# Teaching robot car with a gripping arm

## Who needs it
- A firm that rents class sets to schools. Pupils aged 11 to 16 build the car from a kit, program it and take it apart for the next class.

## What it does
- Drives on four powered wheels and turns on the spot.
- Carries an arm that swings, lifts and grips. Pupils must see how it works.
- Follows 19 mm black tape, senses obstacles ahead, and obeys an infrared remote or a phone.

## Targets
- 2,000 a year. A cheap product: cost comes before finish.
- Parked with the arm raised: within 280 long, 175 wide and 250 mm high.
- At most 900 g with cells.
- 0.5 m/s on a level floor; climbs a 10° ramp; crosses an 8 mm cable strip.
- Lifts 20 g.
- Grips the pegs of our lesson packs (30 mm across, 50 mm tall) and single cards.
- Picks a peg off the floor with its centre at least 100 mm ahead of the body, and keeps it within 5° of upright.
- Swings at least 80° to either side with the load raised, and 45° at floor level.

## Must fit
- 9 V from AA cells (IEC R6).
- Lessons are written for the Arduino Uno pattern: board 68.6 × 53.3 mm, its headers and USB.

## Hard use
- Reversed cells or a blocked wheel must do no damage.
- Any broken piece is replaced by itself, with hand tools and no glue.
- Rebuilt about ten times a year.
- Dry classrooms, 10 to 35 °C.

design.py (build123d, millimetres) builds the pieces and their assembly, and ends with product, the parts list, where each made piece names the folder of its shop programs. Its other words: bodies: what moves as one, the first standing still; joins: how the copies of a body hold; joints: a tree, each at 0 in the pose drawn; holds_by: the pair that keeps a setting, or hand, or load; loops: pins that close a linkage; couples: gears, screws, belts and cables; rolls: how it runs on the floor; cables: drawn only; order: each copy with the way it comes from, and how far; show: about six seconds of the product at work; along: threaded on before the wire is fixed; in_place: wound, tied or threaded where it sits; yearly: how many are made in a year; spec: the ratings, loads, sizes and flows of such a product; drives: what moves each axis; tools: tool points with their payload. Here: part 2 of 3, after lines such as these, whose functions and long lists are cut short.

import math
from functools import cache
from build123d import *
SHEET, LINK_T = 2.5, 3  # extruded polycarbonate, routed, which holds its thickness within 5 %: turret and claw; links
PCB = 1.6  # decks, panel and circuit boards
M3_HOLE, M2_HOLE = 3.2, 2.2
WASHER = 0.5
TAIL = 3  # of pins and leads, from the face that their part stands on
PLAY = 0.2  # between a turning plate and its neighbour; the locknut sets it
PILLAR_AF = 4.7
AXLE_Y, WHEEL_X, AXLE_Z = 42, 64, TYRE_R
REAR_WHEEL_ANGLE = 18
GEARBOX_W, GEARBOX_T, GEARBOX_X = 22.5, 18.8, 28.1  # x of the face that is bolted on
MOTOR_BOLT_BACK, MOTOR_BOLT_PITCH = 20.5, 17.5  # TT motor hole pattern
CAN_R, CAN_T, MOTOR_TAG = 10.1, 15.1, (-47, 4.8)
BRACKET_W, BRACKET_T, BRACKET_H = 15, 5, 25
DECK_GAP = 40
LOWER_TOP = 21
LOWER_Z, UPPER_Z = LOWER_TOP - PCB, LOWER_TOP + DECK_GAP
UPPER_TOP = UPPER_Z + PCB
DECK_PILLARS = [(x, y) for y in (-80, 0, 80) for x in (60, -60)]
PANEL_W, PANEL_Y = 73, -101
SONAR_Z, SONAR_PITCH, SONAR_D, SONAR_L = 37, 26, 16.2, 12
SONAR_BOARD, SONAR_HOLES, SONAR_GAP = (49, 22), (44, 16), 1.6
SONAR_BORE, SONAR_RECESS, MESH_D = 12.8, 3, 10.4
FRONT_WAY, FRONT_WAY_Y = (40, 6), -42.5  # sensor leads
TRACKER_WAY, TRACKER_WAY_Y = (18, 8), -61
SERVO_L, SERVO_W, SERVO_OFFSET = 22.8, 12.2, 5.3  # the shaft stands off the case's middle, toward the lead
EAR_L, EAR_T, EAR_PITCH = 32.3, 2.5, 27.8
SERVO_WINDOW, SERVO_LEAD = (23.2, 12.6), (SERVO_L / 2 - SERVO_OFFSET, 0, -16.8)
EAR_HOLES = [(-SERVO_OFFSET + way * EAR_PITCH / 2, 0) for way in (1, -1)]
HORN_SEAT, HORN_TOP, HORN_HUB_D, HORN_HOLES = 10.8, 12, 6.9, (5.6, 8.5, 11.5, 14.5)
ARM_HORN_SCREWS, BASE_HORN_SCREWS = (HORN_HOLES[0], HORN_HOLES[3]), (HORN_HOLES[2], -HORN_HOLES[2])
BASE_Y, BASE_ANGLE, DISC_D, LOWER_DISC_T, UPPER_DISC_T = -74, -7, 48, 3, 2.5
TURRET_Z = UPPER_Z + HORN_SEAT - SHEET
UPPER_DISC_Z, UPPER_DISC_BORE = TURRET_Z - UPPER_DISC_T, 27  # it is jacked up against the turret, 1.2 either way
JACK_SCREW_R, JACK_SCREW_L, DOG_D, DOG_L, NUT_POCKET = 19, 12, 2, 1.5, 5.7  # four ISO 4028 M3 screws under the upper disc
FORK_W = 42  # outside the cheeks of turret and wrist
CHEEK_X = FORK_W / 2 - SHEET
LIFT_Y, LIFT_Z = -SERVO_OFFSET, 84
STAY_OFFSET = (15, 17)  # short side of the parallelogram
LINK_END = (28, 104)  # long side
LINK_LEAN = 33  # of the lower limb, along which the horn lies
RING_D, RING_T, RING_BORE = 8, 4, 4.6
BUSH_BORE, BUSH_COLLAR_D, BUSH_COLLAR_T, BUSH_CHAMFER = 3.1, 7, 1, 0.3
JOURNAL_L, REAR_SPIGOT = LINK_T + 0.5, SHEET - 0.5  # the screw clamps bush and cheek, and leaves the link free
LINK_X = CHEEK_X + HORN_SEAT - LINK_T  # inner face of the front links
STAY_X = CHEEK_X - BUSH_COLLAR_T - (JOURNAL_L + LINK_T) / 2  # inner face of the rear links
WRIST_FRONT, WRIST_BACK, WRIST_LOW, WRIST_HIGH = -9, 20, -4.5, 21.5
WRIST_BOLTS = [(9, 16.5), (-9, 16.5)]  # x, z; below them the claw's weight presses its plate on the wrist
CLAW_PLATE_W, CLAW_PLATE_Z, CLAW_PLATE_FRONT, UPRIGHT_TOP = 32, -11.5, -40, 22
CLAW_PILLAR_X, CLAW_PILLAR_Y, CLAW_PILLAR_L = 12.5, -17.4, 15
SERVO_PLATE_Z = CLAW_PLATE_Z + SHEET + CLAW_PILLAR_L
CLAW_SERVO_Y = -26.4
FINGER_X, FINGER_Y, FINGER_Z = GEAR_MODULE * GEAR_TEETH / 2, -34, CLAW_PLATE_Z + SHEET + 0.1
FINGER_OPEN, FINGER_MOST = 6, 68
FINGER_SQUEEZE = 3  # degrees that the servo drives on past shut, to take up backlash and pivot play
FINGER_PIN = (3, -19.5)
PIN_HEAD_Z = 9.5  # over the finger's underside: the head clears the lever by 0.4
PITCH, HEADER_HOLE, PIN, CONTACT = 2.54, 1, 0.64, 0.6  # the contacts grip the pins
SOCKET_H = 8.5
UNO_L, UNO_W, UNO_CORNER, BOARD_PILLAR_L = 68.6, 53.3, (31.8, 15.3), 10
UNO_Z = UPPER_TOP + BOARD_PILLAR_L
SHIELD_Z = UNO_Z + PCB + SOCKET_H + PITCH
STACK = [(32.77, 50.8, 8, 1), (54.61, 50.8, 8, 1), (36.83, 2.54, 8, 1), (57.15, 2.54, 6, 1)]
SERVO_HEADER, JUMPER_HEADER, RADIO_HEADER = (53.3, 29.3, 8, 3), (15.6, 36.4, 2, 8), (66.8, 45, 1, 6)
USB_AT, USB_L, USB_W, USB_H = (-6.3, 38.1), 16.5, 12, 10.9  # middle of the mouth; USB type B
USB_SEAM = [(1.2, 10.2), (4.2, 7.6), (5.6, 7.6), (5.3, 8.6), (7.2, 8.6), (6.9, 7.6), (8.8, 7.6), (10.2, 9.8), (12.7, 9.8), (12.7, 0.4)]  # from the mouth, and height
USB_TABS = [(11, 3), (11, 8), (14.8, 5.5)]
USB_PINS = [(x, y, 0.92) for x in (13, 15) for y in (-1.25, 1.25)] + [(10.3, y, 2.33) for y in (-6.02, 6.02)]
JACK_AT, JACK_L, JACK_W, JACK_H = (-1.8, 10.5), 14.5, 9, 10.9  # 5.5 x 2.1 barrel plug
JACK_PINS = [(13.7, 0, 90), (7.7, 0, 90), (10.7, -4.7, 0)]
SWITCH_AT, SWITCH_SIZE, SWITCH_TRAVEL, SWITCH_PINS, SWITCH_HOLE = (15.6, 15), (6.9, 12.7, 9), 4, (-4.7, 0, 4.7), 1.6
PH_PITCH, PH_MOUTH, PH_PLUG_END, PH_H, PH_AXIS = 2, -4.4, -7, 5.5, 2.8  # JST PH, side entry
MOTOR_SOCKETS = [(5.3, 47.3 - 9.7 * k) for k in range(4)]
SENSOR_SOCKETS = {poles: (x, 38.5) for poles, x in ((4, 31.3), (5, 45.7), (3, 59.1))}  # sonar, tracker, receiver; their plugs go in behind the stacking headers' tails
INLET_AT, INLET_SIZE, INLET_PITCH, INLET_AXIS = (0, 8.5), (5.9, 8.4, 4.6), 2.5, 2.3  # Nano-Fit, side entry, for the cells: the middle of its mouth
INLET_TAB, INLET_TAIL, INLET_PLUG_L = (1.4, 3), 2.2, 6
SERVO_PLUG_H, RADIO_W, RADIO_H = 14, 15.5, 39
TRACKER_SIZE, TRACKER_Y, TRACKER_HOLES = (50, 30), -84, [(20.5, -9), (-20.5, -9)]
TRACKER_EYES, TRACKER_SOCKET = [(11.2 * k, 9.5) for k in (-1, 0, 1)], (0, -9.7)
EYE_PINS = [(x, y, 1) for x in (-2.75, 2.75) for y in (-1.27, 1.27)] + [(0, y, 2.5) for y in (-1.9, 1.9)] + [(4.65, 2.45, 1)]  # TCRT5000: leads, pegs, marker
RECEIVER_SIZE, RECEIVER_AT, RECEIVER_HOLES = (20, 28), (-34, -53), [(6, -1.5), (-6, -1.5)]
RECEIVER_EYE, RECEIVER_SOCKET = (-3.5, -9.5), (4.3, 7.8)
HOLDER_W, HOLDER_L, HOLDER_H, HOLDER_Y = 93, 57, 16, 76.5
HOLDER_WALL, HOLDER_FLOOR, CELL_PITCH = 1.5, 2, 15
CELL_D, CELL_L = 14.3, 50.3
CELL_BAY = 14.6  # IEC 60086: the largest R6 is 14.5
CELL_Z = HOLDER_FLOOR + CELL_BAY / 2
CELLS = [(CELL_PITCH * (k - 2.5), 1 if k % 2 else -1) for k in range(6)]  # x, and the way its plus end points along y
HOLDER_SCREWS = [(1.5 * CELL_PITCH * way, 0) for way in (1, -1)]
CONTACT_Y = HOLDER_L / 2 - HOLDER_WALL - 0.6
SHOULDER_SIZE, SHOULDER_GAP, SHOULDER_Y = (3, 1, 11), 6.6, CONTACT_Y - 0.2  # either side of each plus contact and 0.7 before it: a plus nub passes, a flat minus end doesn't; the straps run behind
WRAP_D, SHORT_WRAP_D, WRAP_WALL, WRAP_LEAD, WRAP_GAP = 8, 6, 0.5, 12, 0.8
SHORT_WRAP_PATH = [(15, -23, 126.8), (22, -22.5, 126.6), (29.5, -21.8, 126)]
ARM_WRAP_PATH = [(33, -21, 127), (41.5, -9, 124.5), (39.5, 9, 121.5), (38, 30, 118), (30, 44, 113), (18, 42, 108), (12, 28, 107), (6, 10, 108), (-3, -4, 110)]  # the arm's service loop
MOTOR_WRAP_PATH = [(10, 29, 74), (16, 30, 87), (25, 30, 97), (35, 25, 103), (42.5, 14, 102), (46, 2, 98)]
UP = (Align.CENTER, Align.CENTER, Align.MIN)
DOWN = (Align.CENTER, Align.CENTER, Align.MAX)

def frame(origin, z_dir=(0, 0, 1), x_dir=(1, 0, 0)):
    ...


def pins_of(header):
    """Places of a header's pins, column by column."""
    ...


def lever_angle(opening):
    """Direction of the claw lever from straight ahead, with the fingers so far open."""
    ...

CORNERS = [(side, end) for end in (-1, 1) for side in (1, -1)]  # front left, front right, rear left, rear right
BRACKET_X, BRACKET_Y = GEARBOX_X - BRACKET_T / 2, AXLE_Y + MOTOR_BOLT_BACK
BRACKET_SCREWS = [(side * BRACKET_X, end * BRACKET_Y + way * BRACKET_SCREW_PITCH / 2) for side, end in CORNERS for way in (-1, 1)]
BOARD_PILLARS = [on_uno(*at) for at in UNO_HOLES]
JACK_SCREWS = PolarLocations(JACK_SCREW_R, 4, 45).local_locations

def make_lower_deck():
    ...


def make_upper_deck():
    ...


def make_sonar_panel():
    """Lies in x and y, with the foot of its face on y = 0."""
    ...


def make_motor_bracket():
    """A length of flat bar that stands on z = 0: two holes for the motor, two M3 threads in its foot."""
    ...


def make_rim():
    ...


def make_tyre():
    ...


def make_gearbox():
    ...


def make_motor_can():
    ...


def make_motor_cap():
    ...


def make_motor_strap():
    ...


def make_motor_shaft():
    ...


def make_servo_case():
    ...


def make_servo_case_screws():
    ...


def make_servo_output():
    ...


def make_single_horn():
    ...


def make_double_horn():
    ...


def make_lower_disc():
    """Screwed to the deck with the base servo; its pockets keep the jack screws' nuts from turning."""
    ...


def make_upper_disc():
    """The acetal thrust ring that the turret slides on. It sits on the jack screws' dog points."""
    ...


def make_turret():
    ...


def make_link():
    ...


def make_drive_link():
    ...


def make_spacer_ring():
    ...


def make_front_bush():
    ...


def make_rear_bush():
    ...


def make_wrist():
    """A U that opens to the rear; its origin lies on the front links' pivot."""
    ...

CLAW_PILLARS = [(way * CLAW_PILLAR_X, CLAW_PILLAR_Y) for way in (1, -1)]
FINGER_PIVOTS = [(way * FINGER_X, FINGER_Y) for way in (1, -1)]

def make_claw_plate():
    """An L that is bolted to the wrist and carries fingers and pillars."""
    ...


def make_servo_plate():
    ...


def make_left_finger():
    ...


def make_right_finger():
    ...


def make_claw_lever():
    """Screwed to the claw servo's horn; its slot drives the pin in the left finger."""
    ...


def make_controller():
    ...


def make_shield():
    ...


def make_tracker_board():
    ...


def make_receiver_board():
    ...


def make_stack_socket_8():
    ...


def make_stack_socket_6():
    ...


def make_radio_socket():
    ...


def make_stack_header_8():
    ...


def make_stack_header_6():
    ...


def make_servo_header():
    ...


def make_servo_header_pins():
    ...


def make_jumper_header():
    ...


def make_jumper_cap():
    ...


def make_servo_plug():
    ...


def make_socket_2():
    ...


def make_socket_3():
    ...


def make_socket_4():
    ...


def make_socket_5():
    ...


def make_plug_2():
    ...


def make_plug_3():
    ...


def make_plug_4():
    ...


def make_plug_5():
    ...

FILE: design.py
def make_battery_socket():
    """Nano-Fit side-entry socket, a cell round each pin and a ramp for the latch; its mouth lies on y = 0 and faces -y."""
    (width, depth, height), front = INLET_SIZE, (Align.CENTER, Align.MIN, Align.MIN)
    with BuildPart() as socket:
        Box(*INLET_SIZE, align=front)
        with BuildSketch(Plane.YZ):
            Polygon((0.6, height), (2.6, height), (2.6, height + 0.7), align=None)
        extrude(amount=0.8, both=True)
        with Locations((0, 1, 0)):
            Box(width + 2 * INLET_TAB[0], INLET_TAB[1], 0.3, align=front)  # solder tabs
        with GridLocations(INLET_PITCH, 0, 2, 1):
            with Locations((0, 3, INLET_AXIS)):
                Box(2.1, 6, 2.6, mode=Mode.SUBTRACT)
            with Locations((0, 4, INLET_AXIS)):
                Box(PIN, 4, PIN)
            Box(PIN, depth + INLET_TAIL, 0.3, align=front)
    return socket.part


def make_battery_plug():
    """Nano-Fit plug with its latch, where it sits in its socket."""
    width, _, height = INLET_SIZE
    with BuildPart() as plug:
        with Locations((0, -INLET_PLUG_L / 2, INLET_AXIS)):
            Box(width, INLET_PLUG_L, 3.6)
        with BuildSketch(Plane.YZ.offset(-1.2)):
            with Locations((0, height)):
                Polygon((-3, -0.6), (-2, -0.6), (-2, 0.8), (2.7, 0.8), (2.7, 0.1), (3.3, 0.1), (4.5, 1), (4.5, 1.5), (-INLET_PLUG_L, 1.5), (-INLET_PLUG_L, 0.8), (-3, 0.8), align=None)
        extrude(amount=2.4)
        with GridLocations(INLET_PITCH, 0, 2, 1):
            with Locations((0, 2.9, INLET_AXIS)):
                Box(2, 5.8, 2.5)
                Box(CONTACT, 5.8, CONTACT, mode=Mode.SUBTRACT)
            with Locations((0, -INLET_PLUG_L, INLET_AXIS)):
                Box(1.8, 4, 1.8, mode=Mode.SUBTRACT)
    return plug.part


def make_usb_socket():
    """USB type B; its mouth lies on x = 0 and faces -x."""
    with BuildPart() as usb:
        Box(USB_L, USB_W, USB_H, align=(Align.MIN, Align.CENTER, Align.MIN))
        fillet(usb.edges().filter_by(Axis.X).group_by(Axis.Z)[-1], 0.6)
        with BuildSketch(Plane.YZ) as mouth:
            with Locations((0, USB_H / 2)):
                Rectangle(8.45, 7.78)
            chamfer(mouth.vertices().group_by(Axis.Y)[-1], 1.5)
            with Locations((0, USB_H / 2)):
                Rectangle(5.6, 3.2, mode=Mode.SUBTRACT)
        extrude(amount=8.9, mode=Mode.SUBTRACT)
        with BuildSketch(Plane.XZ.offset(USB_W / 2), Plane.XZ.offset(-USB_W / 2)):  # the shell's dovetailed seam and staked tabs
            for start, end in zip(USB_SEAM, USB_SEAM[1:]):
                SlotCenterPoint([(a + b) / 2 for a, b in zip(start, end)], end, 0.25)
            with Locations(*USB_TABS):
                Rectangle(1.6, 1.6)
        extrude(amount=0.25, both=True, mode=Mode.SUBTRACT)
        for x, y, d in USB_PINS:
            with Locations((x, math.copysign(min(abs(y), USB_W / 2 - 0.3), y))):
                Box(0.6 * d, 0.4, PCB + 1, align=DOWN)
    return usb.part


def make_power_jack():
    with BuildPart() as jack:
        left = (Align.MIN, Align.CENTER, Align.MIN)
        Box(JACK_L, JACK_W, JACK_H - 0.4, align=left)
        fillet(jack.edges().filter_by(Axis.X).group_by(Axis.Z)[-1], 4)
        Box(3.5, JACK_W, JACK_H, align=left)
        with BuildSketch(Plane.YZ):
            with Locations((0, 6.4)):
                Circle(3.2)
                Circle(1, mode=Mode.SUBTRACT)
        extrude(amount=10, mode=Mode.SUBTRACT)
        for x, y, angle in JACK_PINS:
            with Locations(Location((x, max(y, -JACK_W / 2 - 0.05), -PCB - 1), (0, 0, angle))):
                Box(2, 0.3, PCB + 3, align=UP)
    return jack.part


def make_power_switch():
    with BuildPart() as body:
        Box(*SWITCH_SIZE, align=UP)
        chamfer(body.edges().filter_by(Axis.Z), 0.4)
        with Locations((0, 0, SWITCH_SIZE[2])):
            Box(3.6, 4.1 + SWITCH_TRAVEL, 2, align=DOWN, mode=Mode.SUBTRACT)
        with Locations(*[(0, y) for y in SWITCH_PINS]):
            Box(0.4, 1.2, PCB + 1, align=DOWN)
    return body.part


def make_switch_lever():
    with BuildPart() as lever:
        with Locations((0, SWITCH_TRAVEL / 2, SWITCH_SIZE[2] - 1.95)):
            Box(3.5, 4, 6, align=UP)
        fillet(lever.edges().group_by(Axis.Z)[-1], 0.6)
    return lever.part


def make_radio_module():
    """Stands in its socket on six angled pins; z = 0 is the socket's top."""
    with BuildPart() as radio:
        Box(PITCH, 6 * PITCH, PITCH, align=UP)
        with GridLocations(0, PITCH, 1, 6):
            Box(PIN, PIN, 6, align=DOWN)
            with Locations((0, 0, PITCH)):
                Box(PIN, PIN, 3, align=UP)
                with Locations((0.8, 0, 2.4)):
                    Box(2, PIN, PIN, align=UP)
        with Locations((2.1, 0, PITCH + 0.5)):
            Box(1.2, RADIO_W, RADIO_H, align=UP)
        with Locations((1, 0, RADIO_H - 24.5)):  # radio board with castellated edges, chip and crystal
            Box(1, 13, 27, align=UP)
            with Locations(*[(0, way * 6.5, 1.5 + 1.5 * k) for way in (1, -1) for k in range(13)]):
                Box(1, 1, 0.7, mode=Mode.SUBTRACT)
            with Locations((-0.9, 0, 10)):
                Box(0.8, 6, 6)
            with Locations((-0.9, 2, 16)):
                Box(0.8, 3.2, 2.5)
    return radio.part


def make_line_sensor():
    """TCRT5000: an emitter at the chamfered end and a phototransistor, either side of a screen."""
    with BuildPart() as sensor:
        Box(10.2, 5.8, 4.4, align=UP)
        chamfer(sensor.edges().filter_by(Axis.Z).group_by(Axis.X)[0], 1.6)
        Box(1, 5.8, 6.4, align=UP)
        with Locations((2.6, 0, 4.4)):
            Sphere(1.6)
        with Locations((-2.6, 0, 4.4)):
            Hole(1.6, 1)
        with Locations(*[(x, y) for x, y, _ in EYE_PINS[:4]]):
            Box(0.5, 0.5, TAIL, align=DOWN)
        with Locations(*[(x, y) for x, y, _ in EYE_PINS[4:6]]):
            Box(1.5, 1.2, TAIL + 0.4, align=DOWN)  # snap pegs without their barbs
    return sensor.part


def make_line_emitter():
    with BuildPart() as lens:
        with Locations((-2.6, 0, 4.4)):
            Sphere(1.6, arc_size1=0, align=UP)
            Cylinder(1.6, 1, align=DOWN)
    return lens.part


def make_receiver_eye():
    with BuildPart() as eye:
        with Locations((0, -0.3, 0)):
            Box(6.4, 3.2, 7.4, align=UP)
        chamfer(eye.edges().filter_by(Axis.Y).group_by(Axis.Z)[-1], 0.4)
        with Locations((0, -1.7, 4.4)):
            Sphere(2.1, rotation=(90, 0, 0), arc_size1=0, align=UP)
        with GridLocations(PITCH, 0, 3, 1):
            Box(0.5, 0.4, TAIL, align=DOWN)
    return eye.part


# ================================================================ sonar module; z = 0 is the board's front, +z the way it looks
def make_sonar_board():
    with BuildPart() as board:
        with BuildSketch():
            RectangleRounded(*SONAR_BOARD, 1.5)
            with GridLocations(*SONAR_HOLES, 2, 2):
                Circle(M2_HOLE / 2, mode=Mode.SUBTRACT)
        extrude(amount=-PCB)
        with Locations((-14, 0, -PCB), (14, 0, -PCB), (0, -5, -PCB)):
            Box(8.7, 3.9, 1.5, align=DOWN)  # driver, amplifier and timer
    return board.part


def make_sonar_can():
    with BuildPart() as can:
        Cylinder(SONAR_D / 2, SONAR_L, align=UP)
        chamfer(can.edges().sort_by(Axis.Z)[-1], 0.3)
        with Locations((0, 0, SONAR_L)):
            Hole(SONAR_BORE / 2, SONAR_RECESS + 1)
    return can.part


def make_sonar_funnel():
    with BuildPart() as funnel:
        with Locations((0, 0, SONAR_L - SONAR_RECESS - 1)):
            Cylinder(SONAR_BORE / 2, SONAR_RECESS + 0.6, align=UP)
            Cylinder(MESH_D / 2, SONAR_RECESS, align=UP, mode=Mode.SUBTRACT)
        with Locations((0, 0, SONAR_L - 0.4)):
            Cone(MESH_D / 2, SONAR_BORE / 2 - 0.3, 1.6, align=DOWN, mode=Mode.SUBTRACT)
    return funnel.part


def make_sonar_mesh():
    with BuildPart() as mesh:
        with BuildSketch(Plane.XY.offset(SONAR_L - SONAR_RECESS)):
            Circle(MESH_D / 2)
            with Locations(*[at for at in GridLocations(1.3, 1.3, 9, 9).local_locations if at.position.length < MESH_D / 2 - 0.7]):
                Rectangle(0.5, 0.5, mode=Mode.SUBTRACT)
        extrude(amount=0.4)
    return mesh.part


# ================================================================ cell holder; the cells lie along y
def make_holder_tray():
    with BuildPart() as tray:
        Box(HOLDER_W, HOLDER_L, HOLDER_H, align=UP)
        fillet(tray.edges().filter_by(Axis.Y).group_by(Axis.Z)[-1], 3)
        with Locations((0, 0, HOLDER_FLOOR)):
            Box(HOLDER_W - 2.6, HOLDER_L - 2 * HOLDER_WALL, HOLDER_H, align=UP, mode=Mode.SUBTRACT)
            with GridLocations(CELL_PITCH, 0, 5, 1):
                Box(CELL_PITCH - CELL_BAY, 30, 11.5, align=UP)  # ribs between the cells, with lips that the cells snap under
                with Locations((0, 0, 11.5)):
                    Box(1.4, 30, 1.1, align=DOWN)
        with Locations(*[(x + side * (SHOULDER_GAP + SHOULDER_SIZE[0]) / 2, way * SHOULDER_Y, HOLDER_FLOOR) for x, way in CELLS for side in (1, -1)]):
            Box(*SHOULDER_SIZE, align=UP)  # shoulders that keep a reversed cell off the plus contact
        with BuildSketch(Plane.YZ):  # finger scoops in the sides
            with Locations((0, HOLDER_H)):
                RectangleRounded(38, 9, 4)
        extrude(amount=HOLDER_W, both=True, mode=Mode.SUBTRACT)
        with BuildSketch(Plane.XZ):
            with Locations(*[(x, CELL_Z) for x, _ in CELLS]):
                Circle(1.6)
        extrude(amount=HOLDER_L, both=True, mode=Mode.SUBTRACT)
        with Locations(*[(x, y, HOLDER_FLOOR) for x, y in HOLDER_SCREWS]):
            CounterSinkHole(M3_HOLE / 2, 3.36, counter_sink_angle=90)
    return tray.part


def make_holder_eyelets():
    """Twelve brass eyelets through the end walls, their outer ends split and rolled over."""
    with BuildPart() as eyelet:
        Cylinder(1.6, HOLDER_WALL, align=DOWN)
        with Locations((0, 0, -HOLDER_WALL)):
            Cylinder(2.8, 0.6, align=DOWN)
        with PolarLocations(1.9, 6):
            Box(1.6, 1.1, 0.5, align=UP)
        Hole(1.15, 2 * HOLDER_WALL)
    with BuildPart() as eyelets:
        with Locations(*[frame((x, end * HOLDER_L / 2, CELL_Z), (0, end, 0)) for x, _ in CELLS for end in (1, -1)]):
            add(eyelet.part)
    return eyelets.part


def make_holder_springs():
    """A conical spring at each cell's minus end, drawn 0.2 into the cell, and the straps that put the cells in series."""
    fitted = 2 * CONTACT_Y - CELL_L - 0.1
    coil = Helix(fitted / 3, fitted, 2.4, cone_angle=20)
    with BuildPart() as spring:
        with BuildSketch(Plane(coil @ 0, z_dir=coil % 0)):
            Circle(0.3)
        sweep(path=coil, is_frenet=True)
    with BuildPart() as springs:
        with Locations(*[frame((x, -way * CONTACT_Y, CELL_Z), (0, way, 0)) for x, way in CELLS]):
            add(spring.part)
        for end, a, b in ((1, 1, 2), (1, 3, 4), (-1, 2, 3), (-1, 4, 5)):
            with Locations(((CELLS[a][0] + CELLS[b][0]) / 2, end * (CONTACT_Y + 0.45), CELL_Z)):
                Box(CELL_PITCH - 5.6, 0.3, 2)
        with Locations((0, CONTACT_Y + 0.45, CELL_Z - 5)):  # the long strap joins the outer cells at the rear
            Box(5 * CELL_PITCH + 1, 0.3, 1.5)
            with GridLocations(5 * CELL_PITCH, 0, 2, 1):
                Box(1, 0.3, 2.2, align=UP)
    return springs.part


def make_cell():
    with BuildPart() as cell:
        Cylinder(CELL_D / 2, CELL_L - 1.2, align=UP)
        chamfer(cell.edges().filter_by(GeomType.CIRCLE), 0.4)
        Cylinder(2.55, CELL_L, align=UP)
    return cell.part


# ================================================================ spiral wrap
def along(path, count):
    """Evenly spaced frames on a smooth line through the points: (place, heading, across), with no twist."""
    line, frames, across = Edge.make_spline([Vector(p) for p in path]), [], Vector(0.2, 0.1, 1)
    for k in range(count):
        heading = line % (k / (count - 1))
        across = (across - heading * across.dot(heading)).normalized()
        frames.append((line @ (k / (count - 1)), heading, across))
    return frames


def spiral_wrap(path, diameter):
    """A band that winds round the line through the points."""
    steps, length = 12, Edge.make_spline([Vector(p) for p in path]).length
    frames = along(path, round(length / WRAP_LEAD * steps) + 1)
    wide = steps - WRAP_GAP / WRAP_LEAD * steps

    def point(k, shift, r):
        place = min(max(k + shift, 0), len(frames) - 1)
        i = min(int(place), len(frames) - 2)
        at, heading, across = (a + (b - a) * (place - i) for a, b in zip(frames[i], frames[i + 1]))
        return at + across.normalized().rotate(Axis((0, 0, 0), heading), 360 / steps * k) * r

    sections, turns = [], range(-steps // 2 + 3, len(frames) + steps // 2 - 3)
    for k in turns:
        low, high = max(-wide / 2, -k), min(wide / 2, len(frames) - 1 - k)
        outer, inner = ([point(k, shift, r) for shift in (low, (low + high) / 2, high)] for r in (diameter / 2, diameter / 2 - WRAP_WALL))
        if k in (turns[0], turns[-1]):  # the band's ends are cut flat
            outer[1] = (outer[0] + outer[2]) / 2
            inner = [p + inner[0] - outer[0] for p in outer]
        sections.append(Wire([Edge.make_spline(outer, parameters=[0, 0.5, 1]), Edge.make_line(outer[2], inner[2]), Edge.make_spline(inner[::-1], parameters=[0, 0.5, 1]), Edge.make_line(inner[0], outer[0])]))
    with BuildPart() as wrap:
        add(Solid.make_loft(sections))
    return wrap.part


def make_short_wrap():
    return spiral_wrap(SHORT_WRAP_PATH, SHORT_WRAP_D)


def make_arm_wrap():
    return spiral_wrap(ARM_WRAP_PATH, WRAP_D)


def make_motor_wrap():
    return spiral_wrap(MOTOR_WRAP_PATH, WRAP_D + 0.5)  # its eight wires spread it


# ================================================================ fasteners
def pan_screw(d, length, head_d, head_h, point=0.0):
    """Cross-recessed pan head on z = 0, the shank down."""
    with BuildPart() as screw:
        with BuildSketch(Plane.XZ):
            with BuildLine():
                tip = [(d / 10, -length), (d / 2, point - length)] if point else [(0.38 * d, -length), (d / 2, 0.12 * d - length)]
                Polyline((0.28 * head_d, head_h), (0, head_h), (0, -length), *tip, (d / 2, 0), (head_d / 2, 0), (head_d / 2, 0.45 * head_h))
                RadiusArc((head_d / 2, 0.45 * head_h), (0.28 * head_d, head_h), -0.8 * head_h)
            make_face()
        revolve()
        with BuildSketch(Plane.XY.offset(head_h)):
            Rectangle(0.5 * head_d, 0.12 * head_d)
            Rectangle(0.12 * head_d, 0.5 * head_d)
        extrude(amount=-0.55 * head_h, mode=Mode.SUBTRACT)
    return screw.part


@cache
def make_screw(d, length):
    return pan_screw(d, length, *{2: (4, 1.6), 3: (5.6, 2.4)}[d])


def make_horn_screw():
    return pan_screw(1.4, 4, 2.7, 1.16, point=1.1)


def make_button_screw():
    with BuildPart() as screw:
        with BuildSketch(Plane.XZ):
            with BuildLine():
                Polyline((1.15, 1.65), (0, 1.65), (0, -10), (1.15, -10), (1.5, -9.64), (1.5, 0), (2.85, 0), (2.85, 0.25))
                RadiusArc((2.85, 0.25), (1.15, 1.65), -3.3)
            make_face()
        revolve()
        with BuildSketch(Plane.XY.offset(1.65)):
            RegularPolygon(1, 6, major_radius=False)
        extrude(amount=-1, mode=Mode.SUBTRACT)
    return screw.part


def make_jack_screw():
    """ISO 4028 set screw, its dog point up from the shoulder on z = 0."""
    with BuildPart() as screw:
        Cylinder(1.5, JACK_SCREW_L - DOG_L, align=DOWN)
        chamfer(screw.edges().sort_by(Axis.Z)[0], 0.3)
        Cylinder(DOG_D / 2, DOG_L, align=UP)
        with BuildSketch(Plane.XY.offset(DOG_L - JACK_SCREW_L)):
            RegularPolygon(0.75, 6, major_radius=False)
        extrude(amount=2, mode=Mode.SUBTRACT)
    return screw.part


def make_countersunk_screw():
    with BuildPart() as screw:
        Cone(1.5, 3.36, 1.86, align=DOWN)
        Cylinder(1.5, 8, align=DOWN)
        with BuildSketch():
            RegularPolygon(1, 6, major_radius=False)
        extrude(amount=-1.2, mode=Mode.SUBTRACT)
    return screw.part


def hexagon(across, height, bore, depth=None):
    """A hexagon with turned ends, its flats across y, threaded from both ends or right through."""
    with BuildPart() as bar:
        Cylinder(0.59 * across, height, align=UP)
        chamfer(bar.edges().filter_by(GeomType.CIRCLE), 0.08 * across)
        with BuildSketch():
            RegularPolygon(across / 2, 6, major_radius=False)
        extrude(amount=height, mode=Mode.INTERSECT)
        with Locations((0, 0, 0), (0, 0, height - (depth or height))):
            Cylinder(bore / 2, depth or height, align=UP, mode=Mode.SUBTRACT)
    return bar.part


def make_nut(d):
    return hexagon(*{2: (4, 1.6), 3: (5.5, 2.4)}[d], d)


def make_locknut():
    body = hexagon(5.5, 2.4, 3)
    with BuildPart() as nut:
        add(body)
        with Locations((0, 0, 2.4)):
            Cylinder(2.6, 1.6, align=UP)
        fillet(nut.edges().sort_by(Axis.Z)[-1], 0.6)
        Hole(1.5)
    return nut.part


def make_pillar(length):
    return hexagon(PILLAR_AF, length, 3, 8 if length > 16 else None)


def sleeve(outside, bore, height):
    with BuildPart() as ring:
        Cylinder(outside / 2, height, align=UP)
        Hole(bore / 2)
    return ring.part


def make_washer():
    return sleeve(7, M3_HOLE, WASHER)


def make_sonar_spacer():
    return sleeve(4, M2_HOLE, SONAR_GAP)


# ================================================================ where things stand
X, Y, Z = Vector(1, 0, 0), Vector(0, 1, 0), Vector(0, 0, 1)
ARM = Location((0, BASE_Y, 0), (0, 0, BASE_ANGLE))
HEAD = ARM * Pos(0, LIFT_Y + LINK_END[0], LIFT_Z + LINK_END[1])
LIFT, LIFT_STAY, WRIST_STAY = ARM * Pos(0, LIFT_Y, LIFT_Z), ARM * Pos(0, LIFT_Y + STAY_OFFSET[0], LIFT_Z + STAY_OFFSET[1]), HEAD * Pos(0, *STAY_OFFSET)
MOTORS = [frame((side * GEARBOX_X, end * AXLE_Y, AXLE_Z), X * side, Y * -end) for side, end in CORNERS]
SPINS = [Rot(0, 0, side * REAR_WHEEL_ANGLE * (end > 0)) for side, end in CORNERS]
WHEELS = [frame((side * WHEEL_X, end * AXLE_Y, AXLE_Z), X * side, Y * end) * spin for (side, end), spin in zip(CORNERS, SPINS)]
BASE_SERVO = frame((0, BASE_Y, UPPER_Z), Z, -Y)
LIFT_SERVO = LIFT * frame((-CHEEK_X, 0, 0), -X, -Y)
CLAW_SERVO = HEAD * frame((SERVO_OFFSET, CLAW_SERVO_Y, SERVO_PLATE_Z + SHEET), -Z, X)
SERVOS = [BASE_SERVO, LIFT_SERVO, CLAW_SERVO]
HORNS = [BASE_SERVO * Rot(0, 0, BASE_ANGLE), LIFT_SERVO * Rot(0, 0, 90 + LINK_LEAN), CLAW_SERVO * Rot(0, 0, 90 - lever_angle(FINGER_OPEN))]
FINGERS = [HEAD * Location((x, y, FINGER_Z), (0, 0, math.copysign(FINGER_OPEN, x))) for x, y in FINGER_PIVOTS]
CLAW_PIN = FINGERS[0] * Pos(*FINGER_PIN)
UNO, SHIELD = (Location((*UNO_CORNER, z), (0, 0, 180)) for z in (UNO_Z, SHIELD_Z))
UNO_FACE, SHIELD_FACE = UNO * Pos(0, 0, PCB), SHIELD * Pos(0, 0, PCB)
TRACKER = frame((0, TRACKER_Y, LOWER_Z - WASHER), -Z)
RECEIVER = Pos(*RECEIVER_AT, UPPER_TOP + WASHER)
SONAR = frame((0, PANEL_Y + PCB + SONAR_GAP, SONAR_Z), -Y)
HOLDER = Pos(0, HOLDER_Y, UPPER_TOP)
SONAR_SCREWS = [at.position for at in GridLocations(*SONAR_HOLES, 2, 2).local_locations]
SOCKETS = {  # by poles: on the shield, then on the sensor
    2: [SHIELD_FACE * Location((*at, 0), (0, 0, -90)) for at in MOTOR_SOCKETS],
    3: [SHIELD_FACE * Location((*SENSOR_SOCKETS[3], 0), (0, 0, 180)), RECEIVER * Location((*RECEIVER_SOCKET, PCB), (0, 0, 90))],
    4: [SHIELD_FACE * Location((*SENSOR_SOCKETS[4], 0), (0, 0, 180)), SONAR * frame((0, 8.5, -PCB), -Z)],
    5: [SHIELD_FACE * Location((*SENSOR_SOCKETS[5], 0), (0, 0, 180)), TRACKER * Pos(*TRACKER_SOCKET, PCB)]}
INLET = SHIELD_FACE * Location((*INLET_AT, 0), (0, 0, -90))
SERVO_PLUGS = [SHIELD_FACE * Pos(x, SERVO_HEADER[1], PITCH) for x, _ in pins_of(SERVO_HEADER)[:9:3]]
FRONT_PIVOTS = [(LIFT, 1), (HEAD, 1), (HEAD, -1)]  # place and side
REAR_PIVOTS = [(LIFT_STAY, 1), (LIFT_STAY, -1), (WRIST_STAY, 1), (WRIST_STAY, -1)]


def on_pivot(pivot, x, outward=True):
    """On a pivot's axis, so far from the arm's middle."""
    place, side = pivot
    return place * frame((side * x, 0, 0), X * (side if outward else -side), Z)


def side_plate(place, x):
    return place * frame((x, 0, 0), X, Y)


def under(x, y, z):
    return frame((x, y, z), -Z)


if __name__ == "__main__":
    rim, tyre, link, ring, bracket = make_rim(), make_tyre(), make_link(), make_spacer_ring(), make_motor_bracket()
    gearbox, can, cap, strap, shaft = make_gearbox(), make_motor_can(), make_motor_cap(), make_motor_strap(), make_motor_shaft()
    servo, case_screws, output, single_horn = make_servo_case(), make_servo_case_screws(), make_servo_output(), make_single_horn()
    nut, small_nut, locknut, washer, horn_screw = make_nut(3), make_nut(2), make_locknut(), make_washer(), make_horn_screw()
    front_bush, rear_bush, jack_screw, button_screw = make_front_bush(), make_rear_bush(), make_jack_screw(), make_button_screw()
    deck_pillar, board_pillar, claw_pillar = make_pillar(DECK_GAP), make_pillar(BOARD_PILLAR_L), make_pillar(CLAW_PILLAR_L)
    sonar_can, sonar_mesh, sonar_spacer, cell, countersunk = make_sonar_can(), make_sonar_mesh(), make_sonar_spacer(), make_cell(), make_countersunk_screw()
    stack_socket, stack_header, jumper, servo_plug = make_stack_socket_8(), make_stack_header_8(), make_jumper_cap(), make_servo_plug()
    sonar_funnel, line_sensor, line_emitter = make_sonar_funnel(), make_line_sensor(), make_line_emitter()
    socket = {2: make_socket_2(), 3: make_socket_3(), 4: make_socket_4(), 5: make_socket_5()}
    plug = {2: make_plug_2(), 3: make_plug_3(), 4: make_plug_4(), 5: make_plug_5()}
    assembly = Compound(children=[
        Pos(0, 0, LOWER_Z) * make_lower_deck(),  # Lower deck-1
        Pos(0, 0, UPPER_Z) * make_upper_deck(),  # Upper deck-1
        frame((0, PANEL_Y + PCB, LOWER_TOP), -Y) * make_sonar_panel(),  # Sonar panel-1
        *[Pos(x, y, LOWER_TOP) * deck_pillar for x, y in DECK_PILLARS],  # Deck pillar
        *[under(x, y, LOWER_Z) * make_screw(3, 6) for x, y in DECK_PILLARS],  # Deck screw
        *[Pos(x, y, UPPER_TOP) * make_screw(3, 6) for x, y in DECK_PILLARS],  # Deck screw
        *[Pos(side * BRACKET_X, end * BRACKET_Y, LOWER_TOP) * bracket for side, end in CORNERS],  # Motor bracket
        *[under(x, y, LOWER_Z) * make_screw(3, 6) for x, y in BRACKET_SCREWS],  # Bracket screw
        *[place * gearbox for place in MOTORS],  # Gearbox
        *[place * can for place in MOTORS],  # Motor can
        *[place * cap for place in MOTORS],  # Motor cap
        *[place * strap for place in MOTORS],  # Motor strap
        *[place * spin * shaft for place, spin in zip(MOTORS, SPINS)],  # Motor shaft
        *[place * Pos(-MOTOR_BOLT_BACK, way * MOTOR_BOLT_PITCH / 2, GEARBOX_T) * make_screw(3, 30) for place in MOTORS for way in (1, -1)],  # Motor screw
        *[place * under(-MOTOR_BOLT_BACK, way * MOTOR_BOLT_PITCH / 2, -BRACKET_T) * locknut for place in MOTORS for way in (1, -1)],  # Motor locknut
        *[place * rim for place in WHEELS],  # Rim
        *[place * tyre for place in WHEELS],  # Tyre
        SONAR * make_sonar_board(),  # Sonar board-1
        *[SONAR * Pos(way * SONAR_PITCH / 2, 0) * sonar_can for way in (1, -1)],  # Sonar can
        *[SONAR * Pos(way * SONAR_PITCH / 2, 0) * sonar_funnel for way in (1, -1)],  # Sonar funnel
        *[SONAR * Pos(way * SONAR_PITCH / 2, 0) * sonar_mesh for way in (1, -1)],  # Sonar mesh
        *[SONAR * Pos(at) * sonar_spacer for at in SONAR_SCREWS],  # Sonar spacer
        *[SONAR * Pos(at.X, at.Y, SONAR_GAP + PCB) * make_screw(2, 8) for at in SONAR_SCREWS],  # Sonar screw
        *[SONAR * under(at.X, at.Y, -PCB) * small_nut for at in SONAR_SCREWS],  # Sonar nut
        TRACKER * make_tracker_board(),  # Tracker board-1
        *[TRACKER * Pos(*at, PCB) * line_sensor for at in TRACKER_EYES],  # Line sensor
        *[TRACKER * Pos(*at, PCB) * line_emitter for at in TRACKER_EYES],  # Line emitter
        RECEIVER * make_receiver_board(),  # Receiver board-1
        RECEIVER * Pos(*RECEIVER_EYE, PCB) * make_receiver_eye(),  # Receiver eye-1
        *[place * Pos(*at, -WASHER) * washer for place, holes in ((TRACKER, TRACKER_HOLES), (RECEIVER, RECEIVER_HOLES)) for at in holes],  # Sensor washer
        *[place * Pos(*at, PCB) * make_screw(3, 8) for place, holes in ((TRACKER, TRACKER_HOLES), (RECEIVER, RECEIVER_HOLES)) for at in holes],  # Sensor screw
        *[place * under(*at, -WASHER - PCB) * nut for place, holes in ((TRACKER, TRACKER_HOLES), (RECEIVER, RECEIVER_HOLES)) for at in holes],  # Sensor nut
        HOLDER * make_holder_tray(),  # Holder tray-1
        HOLDER * make_holder_eyelets(),  # Holder eyelets-1
        HOLDER * make_holder_springs(),  # Holder springs-1
        *[HOLDER * Pos(*at, HOLDER_FLOOR) * countersunk for at in HOLDER_SCREWS],  # Holder screw
        *[HOLDER * under(*at, -PCB) * nut for at in HOLDER_SCREWS],  # Holder nut
        *[HOLDER * frame((x, way * (CONTACT_Y - CELL_L), CELL_Z), Y * way) * cell for x, way in CELLS],  # Cell

        *[Pos(x, y, UPPER_TOP) * board_pillar for x, y in BOARD_PILLARS],  # Board pillar
        *[under(x, y, UPPER_Z) * make_screw(3, 6) for x, y in BOARD_PILLARS],  # Board screw
        *[Pos(x, y, UNO_Z + PCB) * make_screw(3, 6) for x, y in BOARD_PILLARS],  # Board screw
        UNO * make_controller(),  # Controller-1
        UNO_FACE * Pos(*USB_AT) * make_usb_socket(),  # USB socket-1
        UNO_FACE * Pos(*JACK_AT) * make_power_jack(),  # Power jack-1
        *[UNO_FACE * Pos(x, y) * stack_socket for x, y, _, _ in STACK[:3]],  # Stack socket 8
        UNO_FACE * Pos(*STACK[3][:2]) * make_stack_socket_6(),  # Stack socket 6-1
        SHIELD * make_shield(),  # Shield-1
        *[SHIELD * under(x, y, 0) * stack_header for x, y, _, _ in STACK[:3]],  # Stack header 8
        SHIELD * under(*STACK[3][:2], 0) * make_stack_header_6(),  # Stack header 6-1
        SHIELD_FACE * Pos(*SERVO_HEADER[:2]) * make_servo_header(),  # Servo header-1
        SHIELD_FACE * Pos(*SERVO_HEADER[:2]) * make_servo_header_pins(),  # Servo header pins-1
        SHIELD_FACE * Pos(*JUMPER_HEADER[:2]) * make_jumper_header(),  # Jumper header-1
        *[SHIELD_FACE * Pos(JUMPER_HEADER[0], y, PITCH) * jumper for _, y in pins_of(JUMPER_HEADER)[:8]],  # Jumper cap
        SHIELD_FACE * Pos(*SWITCH_AT) * make_power_switch(),  # Power switch-1
        SHIELD_FACE * Pos(*SWITCH_AT) * make_switch_lever(),  # Switch lever-1
        SHIELD_FACE * Pos(*RADIO_HEADER[:2]) * make_radio_socket(),  # Radio socket-1
        SHIELD_FACE * Pos(*RADIO_HEADER[:2], SOCKET_H) * make_radio_module(),  # Radio module-1
        *[place * socket[2] for place in SOCKETS[2]],  # Socket 2
        *[place * socket[3] for place in SOCKETS[3]],  # Socket 3
        *[place * socket[4] for place in SOCKETS[4]],  # Socket 4
        *[place * socket[5] for place in SOCKETS[5]],  # Socket 5
        *[place * plug[2] for place in SOCKETS[2]],  # Plug 2
        *[place * plug[3] for place in SOCKETS[3]],  # Plug 3
        *[place * plug[4] for place in SOCKETS[4]],  # Plug 4
        *[place * plug[5] for place in SOCKETS[5]],  # Plug 5
        INLET * make_battery_socket(),  # Battery socket-1
        INLET * make_battery_plug(),  # Battery plug-1
        *[place * servo_plug for place in SERVO_PLUGS],  # Servo plug
        *[place * servo for place in SERVOS],  # Servo case
        *[place * case_screws for place in SERVOS],  # Servo case screws
        *[place * output for place in HORNS],  # Servo output
        HORNS[0] * make_double_horn(),  # Double horn-1
        *[place * single_horn for place in HORNS[1:]],  # Single horn
        *[place * Pos(0, 0, HORN_TOP) * make_screw(2, 4) for place in HORNS],  # Spline screw
        *[place * Pos(r, 0, HORN_TOP) * horn_screw for place, radii in zip(HORNS, (BASE_HORN_SCREWS, ARM_HORN_SCREWS, ARM_HORN_SCREWS)) for r in radii],  # Horn screw
        *[BASE_SERVO * Pos(*at, PCB + LOWER_DISC_T) * make_screw(2, 10) for at in EAR_HOLES],  # Ear screw
        *[LIFT_SERVO * Pos(*at, SHEET) * make_screw(2, 10) for at in EAR_HOLES],  # Ear screw
        *[CLAW_SERVO * under(*at, -EAR_T) * make_screw(2, 8) for at in EAR_HOLES],  # Short ear screw
        *[place * under(*at, -EAR_T) * Rot(0, 0, 90) * small_nut for place in SERVOS[:2] for at in EAR_HOLES],  # Ear nut
        *[CLAW_SERVO * Pos(*at, SHEET) * Rot(0, 0, 90) * small_nut for at in EAR_HOLES],  # Ear nut
        BASE_SERVO * Pos(0, 0, PCB) * make_lower_disc(),  # Lower disc-1
        BASE_SERVO * Pos(0, 0, UPPER_DISC_Z - UPPER_Z) * make_upper_disc(),  # Upper disc-1
        *[Pos(0, BASE_Y, UPPER_DISC_Z) * at * jack_screw for at in JACK_SCREWS],  # Jack screw
        *[Pos(0, BASE_Y, UPPER_TOP) * at * Rot(0, 0, 30) * nut for at in JACK_SCREWS],  # Jack nut
        *[under(0, BASE_Y, UPPER_Z) * at * nut for at in JACK_SCREWS],  # Jam nut
        ARM * Pos(0, 0, TURRET_Z) * make_turret(),  # Turret-1
        side_plate(LIFT, -LINK_X - LINK_T) * make_drive_link(),  # Drive link-1
        side_plate(LIFT, LINK_X) * link,  # Link-1
        side_plate(LIFT_STAY, STAY_X) * link,  # Link-2
        side_plate(LIFT_STAY, -STAY_X - LINK_T) * link,  # Link-3
        *[on_pivot(pivot, FORK_W / 2) * ring for pivot in FRONT_PIVOTS],  # Spacer ring
        *[on_pivot(pivot, FORK_W / 2 + RING_T) * front_bush for pivot in FRONT_PIVOTS],  # Front bush
        *[on_pivot(pivot, CHEEK_X, False) * rear_bush for pivot in REAR_PIVOTS],  # Rear bush
        *[on_pivot(pivot, FORK_W / 2 + RING_T + BUSH_COLLAR_T + JOURNAL_L) * make_screw(3, 16) for pivot in FRONT_PIVOTS],  # Front pivot screw
        *[on_pivot(pivot, FORK_W / 2 + WASHER) * make_screw(3, 12) for pivot in REAR_PIVOTS],  # Rear pivot screw
        *[on_pivot(pivot, CHEEK_X, False) * washer for pivot in FRONT_PIVOTS],  # Pivot washer
        *[on_pivot(pivot, FORK_W / 2) * washer for pivot in REAR_PIVOTS],  # Pivot washer
        *[on_pivot(pivot, CHEEK_X - WASHER, False) * locknut for pivot in FRONT_PIVOTS],  # Pivot locknut
        *[on_pivot(pivot, CHEEK_X - BUSH_COLLAR_T - JOURNAL_L, False) * locknut for pivot in REAR_PIVOTS],  # Pivot locknut
        HEAD * make_wrist(),  # Wrist-1
        HEAD * make_claw_plate(),  # Claw plate-1
        *[HEAD * frame((x, WRIST_FRONT + SHEET, z), Y, Z) * make_screw(3, 10) for x, z in WRIST_BOLTS],  # Wrist screw
        *[HEAD * frame((x, WRIST_FRONT - SHEET, z), -Y, Z) * locknut for x, z in WRIST_BOLTS],  # Wrist locknut
        *[HEAD * Pos(*at, CLAW_PLATE_Z + SHEET) * claw_pillar for at in CLAW_PILLARS],  # Claw pillar
        *[HEAD * under(*at, CLAW_PLATE_Z) * make_screw(3, 8) for at in CLAW_PILLARS],  # Claw screw
        *[HEAD * Pos(*at, SERVO_PLATE_Z + SHEET) * make_screw(3, 8) for at in CLAW_PILLARS],  # Servo plate screw
        HEAD * Pos(0, 0, SERVO_PLATE_Z) * make_servo_plate(),  # Servo plate-1
        FINGERS[0] * make_left_finger(),  # Left finger-1
        FINGERS[1] * make_right_finger(),  # Right finger-1
        *[place * Pos(0, 0, SHEET + PLAY) * button_screw for place in FINGERS],  # Finger screw
        *[HEAD * under(*at, CLAW_PLATE_Z) * locknut for at in FINGER_PIVOTS],  # Finger locknut
        HORNS[2] * Pos(0, 0, HORN_SEAT - SHEET) * make_claw_lever(),  # Claw lever-1
        CLAW_PIN * Pos(0, 0, SHEET) * nut,  # Pin nut-1
        CLAW_PIN * Pos(0, 0, PIN_HEAD_Z) * make_screw(3, 14),  # Lever screw-1
        CLAW_PIN * under(0, 0, 0) * locknut,  # Finger locknut-3
        Pos(0, 0, 0) * make_short_wrap(),  # Short wrap-1
        Pos(0, 0, 0) * make_arm_wrap(),  # Arm wrap-1
        Pos(0, 0, 0) * make_motor_wrap(),  # Motor wrap-1
    ])


# ================================================================ leads
def point(place, *at):
    return list((place * Pos(*at)).position)


def way(place, direction):
    return list((place * Pos(direction)).position - place.position)


def station(body, at, heading=None, across=None, place=Location()):
    """A point that a lead passes, with its heading and the step from wire to wire where they are set."""
    return (body, Vector(point(place, *at)), *(None if v is None else Vector(way(place, v)) for v in (heading, across)))


def fixed(*points):
    return [station("chassis", at) for at in points]


def at_plug(place, leaving=False):
    return station("chassis", (0, PH_PLUG_END + 1, PH_AXIS), -Y if leaving else Y, X * PH_PITCH, place)


def at_servo(body, place):
    x, y, z = SERVO_LEAD
    return [station(body, (x + out, y, z), X, Y * RIBBON, place) for out in (-1, 1)]


def at_header(place):
    return station("chassis", (0, 0, SERVO_PLUG_H - 1), -Z, Y * PITCH, place)


def wrapped(path, count, row, step):
    """Stations through a wrap, so far to one side of its centre line."""
    return [("chassis", at + across * row, heading, heading.cross(across) * step) for at, heading, across in along(path, count)]


def lead(colours, d, stations):
    """Wires that run side by side through the stations."""
    wires, step = [[] for _ in colours], None
    for k, (body, at, heading, across) in enumerate(stations):
        if heading is None:
            heading = (at - stations[k - 1][1]).normalized() + (stations[k + 1][1] - at).normalized()
        heading = heading.normalized()
        if across is None:
            swing = before.cross(heading)
            step = step.rotate(Axis((0, 0, 0), swing), before.get_angle(heading)) if swing.length > 1e-6 else step
            across = step.normalized() * d
        step, before = across, heading
        for i, wire in enumerate(wires):
            wire.append([body, list(at + across * (i - (len(colours) - 1) / 2)), list(heading)])
    return [{"d": d, "finish": f"{colour} plastic", "through": wire} for colour, wire in zip(colours, wires)]


THIN, RIBBON, THICK, HEAVY = 1.1, 1.3, 1.4, 1.5  # over the insulation: 26 AWG for sensors and servos, 24 for motors, 20 for the cells
SERVO_WIRES, POWER_WIRES = ("#ff8a1e", "#f0461c", "#7a3c1c"), ("#d8262c", "black")


def motor_lead(k):
    """Soldered to the motor's tags, where a bead of hot-melt takes the strain."""
    side, end = CORNERS[k]
    tag = station("chassis", (MOTOR_TAG[0], 0, (GEARBOX_T - CAN_T) / 2 - 1.1), -Z, Y * 2 * MOTOR_TAG[1], MOTORS[k])
    row, x = (k - 1.5) * THICK, side * 12
    run = [station("chassis", (x, end * 78, AXLE_Z), Y * -end), station("chassis", (x, end * 58, AXLE_Z), Y * -end)]
    rise = [station("chassis", (side * 7, 8, 38))] if end < 0 else []
    loom = wrapped(MOTOR_WRAP_PATH, 7, row, THICK)
    hole = station("chassis", (loom[0][1].X - 2, loom[0][1].Y, UPPER_Z - 2), Z + X * 0.1, loom[0][3])
    fan = fixed((45, -19, 91.5), (45, -13, 92))[k:k + 1]  # the two farthest sockets
    return lead(POWER_WIRES, THICK, [tag, *run, *rise, hole, *loom, *fan, at_plug(SOCKETS[2][k])])


def cell_lead(k):
    x = CELLS[k][0]
    row = Z * HEAVY * (0.6 - 1.2 * k)
    through = [station("chassis", (x, -HOLDER_L / 2 - 0.3, CELL_Z), -Y, X, HOLDER), station("chassis", Vector(x + 9, 40.5, 76) + row, X), station("chassis", Vector(14, 40.5, 78) + row, X),
               station("chassis", Vector(35, 29, 79) + row), station("chassis", Vector(45, 14, 85.5) + row), station("chassis", (INLET_PITCH * (0.5 - k), 1 - INLET_PLUG_L, INLET_AXIS), Y, X, INLET)]
    return lead(POWER_WIRES[k:k + 1], HEAVY, through)


def up_to_shield(poles):
    """From the front slot of the upper deck, past the boards' edges and over the stacking headers' tails, into a sensor socket."""
    place = SOCKETS[poles][0]
    rise = [station("chassis", (place.position.X, FRONT_WAY_Y + 1.3, z), Z, X * THIN) for z in (UPPER_Z - 3, SHIELD_Z - 0.5)]
    return [*rise, station("chassis", (0, PH_PLUG_END - 5, PH_AXIS), Y, X * PH_PITCH, place), at_plug(place)]


# Rails. Cells: 6 x AA, 9 V, by the red and black 20 AWG lead to the Battery socket (6.5 A, and of another kind than the motors' sockets), then through a resettable fuse
# that holds 3.3 A and trips at 5.5, and two 30 V power MOSFETs back to back. The power switch works their gates and so cuts all drives; they also block reversed cells.
# With every drive at its rated torque the cells give 2.6 A (wheels 1.7, 5 V rail 0.85, controller 0.06); with all seven stalled, 4.4 A.
# VM 9 V: two DRV8833, one bridge of 1.5 A steady for each motor, pulsed to 6 V and chopped at its stall current of 1 A, by Socket 2-1 to 2-4 (2 A). Left motors D2 and D5, right ones D4 and D6.
# 5 V, 3 A from the shield's TPS5430: base, lift and claw servo (0.8 A each stalled; D11, D10, D9) by the servo header; sonar (D12, D13) by Socket 4,
# tracker (D7, D8, A1) by Socket 5, receiver (D3) by Socket 3 and radio (D0, D1) by its socket, 0.15 A in all. Each servo holds its own driver and potentiometer.
# The controller takes VM through a diode and the stacking headers, and makes its own 5 V with an AMS1117; its jack and USB feed the logic only, and an ESD array guards the USB lines. There are no brakes or wheel encoders.
# Slack: the servos are ordered with 300 mm leads, and the Arm wrap hangs free as their service loop; the farthest pose takes 280 of the claw's lead.
cables = [
    *[wire for k in range(4) for wire in motor_lead(k)], *cell_lead(0), *cell_lead(1),
    *lead(SERVO_WIRES, RIBBON, [*at_servo("chassis", BASE_SERVO), *fixed((6, -87, 46), (12, -81, 48), (13, -55, 48), (16, -15, 54), (30, 8, 46), (22, 22, 46), (2, 22, 52)),
                              station("chassis", (-3, 26, 63), Z), *fixed((-3, 25, 88), (-6, 16, 99), (-9.5, 3, 103.5), (-11, -6.5, 109)), at_header(SERVO_PLUGS[0])]),
    *lead(SERVO_WIRES, RIBBON, [*at_servo("turret", LIFT_SERVO), station("turret", (-3, -22, 91.5), place=ARM), station("turret", (-7, -22, 106), place=ARM), station("turret", (-2, -10, 123), place=ARM),
                              station("turret", (3, 16, 128), place=ARM), *wrapped(SHORT_WRAP_PATH, 2, 0, RIBBON), *wrapped(ARM_WRAP_PATH, 14, -0.8, RIBBON), *fixed((-10.5, -11, 110)), at_header(SERVO_PLUGS[1])]),
    *lead(SERVO_WIRES, RIBBON, [*at_servo("head", CLAW_SERVO), station("head", (20, -19, 26.5), place=HEAD), station("head", (17, -4, 24.5), place=HEAD), station("head", (12, 4.5, 10), place=HEAD),
                              station("head", (10, 5, -9), place=HEAD), station("left stay", (10, 33, 160), place=ARM), station("left stay", (11.5, 47, 144), place=ARM), *fixed((27, -22, 133.5)),
                              *wrapped(ARM_WRAP_PATH, 14, 1.4, RIBBON), *fixed((-12.5, -11, 112)), at_header(SERVO_PLUGS[2])]),
    *lead(("#d8262c", "#2050c0", "#e8c020", "#208050"), THIN, [at_plug(SOCKETS[4][1], True), station("chassis", (2, -89, 55.5), Y + X / 3), *fixed((10.5, -80, 54.5), (10.5, -60, 53), (7, -45, 51)), *up_to_shield(4)]),
    *lead(("black", "#d8262c", "#e8c020", "#2050c0", "#208050"), THIN, [at_plug(SOCKETS[5][1], True), station("chassis", (0, TRACKER_WAY_Y, LOWER_TOP), Z, X * THIN), *fixed((-6, -50, 38)), *up_to_shield(5)]),
    *lead(("black", "#d8262c", "#e8c020"), THIN, [at_plug(SOCKETS[3][1], True), *fixed((-19, -43.5, 71), (-20.5, -41.5, 77)), *up_to_shield(3)[1:]]),
]


# ================================================================ the product
def some(name, *numbers):
    return [f"{name}-{n}" for n in numbers]


def every(name, count, first=1):
    return some(name, *range(first, first + count))


def put(copies, direction=Z, travel=30, place=Location()):
    return {"put": [copies] if isinstance(copies, str) else copies, "from": way(place, direction), "travel": travel}


def group(name, first, *steps):
    return {"group": name, "steps": [{"put": [first] if isinstance(first, str) else first}, *steps]}


def made(folder, material, finish, **more):
    return {"folder": folder, "material": material, "finish": finish, **more}


def bought(name, material, finish, grams, **more):
    return {"bought": name, "material": material, "finish": finish, "grams": grams, **more}


def tapped(d, pitch, start, end):
    return {"male": False, "d": d, "pitch": pitch, "from": [0, 0, start], "to": [0, 0, end]}


def threaded(d, pitch, start, end):
    return {**tapped(d, pitch, start, end), "male": True}


def pillar(length, grams):
    threads = [tapped(3, 0.5, 0, 8), tapped(3, 0.5, length, length - 8)] if length > 16 else [tapped(3, 0.5, 0, length)]
    return bought(f"hexagon standoff M3 x {length}, female-female, 4.7 across flats, brass", "brass", "brass", grams, threads=threads)


def hinge(name, on, moves, place, axis, span=None):
    return {"name": name, "type": "hinge", "on": on, "moves": moves, "at": point(place, 0, 0, 0), "axis": way(place, axis), **({"range": span} if span else {})}


def motor_parts(n):
    return [f"{part}-{n}" for part in ("Gearbox", "Motor can", "Motor cap", "Motor strap", "Motor shaft")]


def servo_parts(n):
    return [f"{part}-{n}" for part in ("Servo case", "Servo case screws", "Servo output")]


def motor_steps(n):
    side = CORNERS[n - 1][0]
    return [group(f"motor {n}", motor_parts(n), put(f"Motor bracket-{n}", X * -side), put(every("Motor screw", 2, 2 * n - 1), X * side, 35), put(every("Motor locknut", 2, 2 * n - 1), X * -side, 10)),
            put(f"@motor {n}"), put(every("Bracket screw", 2, 2 * n - 1), -Z, 10)]


def front_screw_steps(n):
    out = X * FRONT_PIVOTS[n - 1][1]
    return [put(f"Front pivot screw-{n}", out, 20, ARM), put(f"Pivot washer-{n}", -out, 6, ARM), put(f"Pivot locknut-{n}", -out, 6, ARM)]


def rear_screw_steps(n):
    out, pivot = X * REAR_PIVOTS[n - 1][1], n + len(FRONT_PIVOTS)
    return [group(f"rear screw {n}", f"Rear pivot screw-{n}", put(f"Pivot washer-{pivot}", -out, 15, ARM)), put(f"@rear screw {n}", out, 15, ARM), put(f"Pivot locknut-{pivot}", -out, 6, ARM)]


def front_bush_steps(n):
    out = X * FRONT_PIVOTS[n - 1][1]
    return [group(f"front bush {n}", f"Front bush-{n}", put(f"Spacer ring-{n}", -out, 8, ARM)), put(f"@front bush {n}", out, 8, ARM)]


GEAR_MOTOR = "TT DC gear motor with strap, 1:48, 6 V 200 rpm, 1 A stalled, double shaft"
WHEEL_UNIT = "TT motor wheel, 67 x 26, rim with rubber tyre, for the 5.4 mm shaft with flats"
SERVO = "hobby servo MG90S, micro 13 g, metal gears, 0.18 N m, 4.8-6 V, with 30 cm lead"
SONAR_UNIT, HOLDER_UNIT = "ultrasonic distance sensor, 40 kHz, 49 x 22, 5 V 15 mA", "battery holder 6 x AA, 93 x 57 x 16, 9 V, plus contacts behind shoulders"
SWITCH_UNIT, EYE_UNIT, SERVO_PINS = "slide switch SPDT, 12.7 x 6.9, 4 mm travel, 3 A", "reflective infrared sensor TCRT5000", "yellow pin strip 3x8, 2.54 mm pitch, straight, 3 A"
WHEEL_NAMES = ["front left wheel", "front right wheel", "rear left wheel", "rear right wheel"]
LIFT_RANGE = [-5, 135]  # down to jaws 21 over the floor; past 115 the controller keeps the base within 75 of straight ahead, and past 130 within 60, clear of tyres and deck
CLAW_RANGE = [round(lever_angle(opening) - lever_angle(FINGER_OPEN), 1) for opening in (-FINGER_SQUEEZE, FINGER_MOST)]
CLEAR_SHEET = ["Lower disc", "Turret", "Drive link", "Link", "Spacer ring", "Wrist", "Claw plate", "Servo plate", "Left finger", "Right finger", "Claw lever"]
BOARDS = ["Lower deck", "Upper deck", "Sonar panel", "Controller", "Shield", "Tracker board", "Receiver board"]
SCREWS = {"Deck screw": "M3x6", "Bracket screw": "M3x6", "Board screw": "M3x6", "Sensor screw": "M3x8", "Claw screw": "M3x8", "Rear pivot screw": "M3x12", "Wrist screw": "M3x10",
          "Lever screw": "M3x14", "Front pivot screw": "M3x16", "Motor screw": "M3x30", "Spline screw": "M2x4", "Sonar screw": "M2x8", "Short ear screw": "M2x8", "Ear screw": "M2x10"}
SOLDERED = {
    "Controller-1": ["USB socket-1", "Power jack-1", *every("Stack socket 8", 3), "Stack socket 6-1"],
    "Shield-1": [*every("Stack header 8", 3), "Stack header 6-1", "Servo header pins-1", "Jumper header-1", "Power switch-1", "Radio socket-1", "Battery socket-1", *every("Socket 2", 4), "Socket 3-1", "Socket 4-1", "Socket 5-1"],
    "Tracker board-1": [*every("Line sensor", 3), "Socket 5-2"], "Receiver board-1": ["Receiver eye-1", "Socket 3-2"], "Sonar board-1": ["Socket 4-2"]}

product = {
    "name": "4WD robot car with arm",
    "yearly": 2000,
    "pieces": {
        **{name: made(name.lower().replace(" ", "_"), "polycarbonate (PC)", "clear") for name in CLEAR_SHEET},
        **{name: made(name.lower().replace(" ", "_"), "FR4", "#17181c plastic") for name in BOARDS},
        "Motor bracket": made("motor_bracket", "aluminium 6061-T6", "aluminium"),
        "Upper disc": made("upper_disc", "acetal (POM)", "#e4e6e8 plastic"),
        **{name: made(name.lower().replace(" ", "_"), "aluminium 6061-T6", "aluminium") for name in ("Front bush", "Rear bush")},
        "Rim": bought(WHEEL_UNIT, "ABS", "#f7d708 plastic", 12),
        "Tyre": bought(WHEEL_UNIT, "rubber", "black rubber", 17),
        **{name: {"bought": f"ISO7045 {size}"} for name, size in SCREWS.items()},  # those in pillars, brackets and plain nuts have a nylon locking patch
        **{name: {"bought": "ISO4032 M3"} for name in ("Sensor nut", "Holder nut", "Jack nut", "Jam nut")},
        **{name: {"bought": "ISO4032 M2"} for name in ("Sonar nut", "Ear nut")},
        **{name: {"bought": "ISO10511 M3"} for name in ("Motor locknut", "Pivot locknut", "Wrist locknut", "Finger locknut")},
        "Sensor washer": {"bought": "NYLON M3"},
        "Pivot washer": {"bought": "ISO7089 M3"},  # spans the bush's seat in the polycarbonate cheek; the pivots are tightened 0.2 N m past the locknut's running torque
        "Jack screw": bought(f"set screw with dog point ISO 4028, M3 x {JACK_SCREW_L}", "stainless steel", "nickel", 0.5, threads=[threaded(3, 0.5, 0, DOG_L - JACK_SCREW_L)]),
        "Servo plate screw": bought("pan head screw M3 x 8, cross recess, nylon", "nylon", "white plastic", 0.12, threads=[threaded(3, 0.5, 0, -8)]),  # light, for the lift servo's sake
        "Finger screw": {"bought": "ISO7380 M3x10", "finish": "zinc steel"},  # low heads, for the claw horn to pass over
        "Pin nut": bought("hexagon nut M3, nylon", "nylon", "white plastic", 0.06, threads=[tapped(3, 0.5, 0, 2.4)]),  # jams the lever screw upright in the left finger
        "Holder screw": {"bought": "ISO10642 M3x8", "finish": "nickel"},
        "Horn screw": {"bought": "TAPPING 1.4x4"},
        "Cell": {"bought": "CELL AA", "grams": 23},  # alkaline
        "Deck pillar": pillar(DECK_GAP, 5.5), "Board pillar": pillar(BOARD_PILLAR_L, 1), "Claw pillar": pillar(CLAW_PILLAR_L, 1.5),
        "Sonar spacer": bought("round spacer M2 x 1.6, bore 2.2, outside 4, nylon", "nylon", "white plastic", 0.02),
        "Gearbox": bought(GEAR_MOTOR, "abs", "#f2cf10 plastic", 11),
        "Motor can": bought(GEAR_MOTOR, "zinc steel", "zinc steel", 15),
        "Motor cap": bought(GEAR_MOTOR, "nylon", "black plastic", 2),
        "Motor strap": bought(GEAR_MOTOR, "pc", "clear", 0.4, flexible=True),
        "Motor shaft": bought(GEAR_MOTOR, "nylon", "white plastic", 1),
        "Servo case": bought(SERVO, "pc", "#2e2212 plastic", 12.6),
        "Servo case screws": bought(SERVO, "steel", "nickel", 0.08),
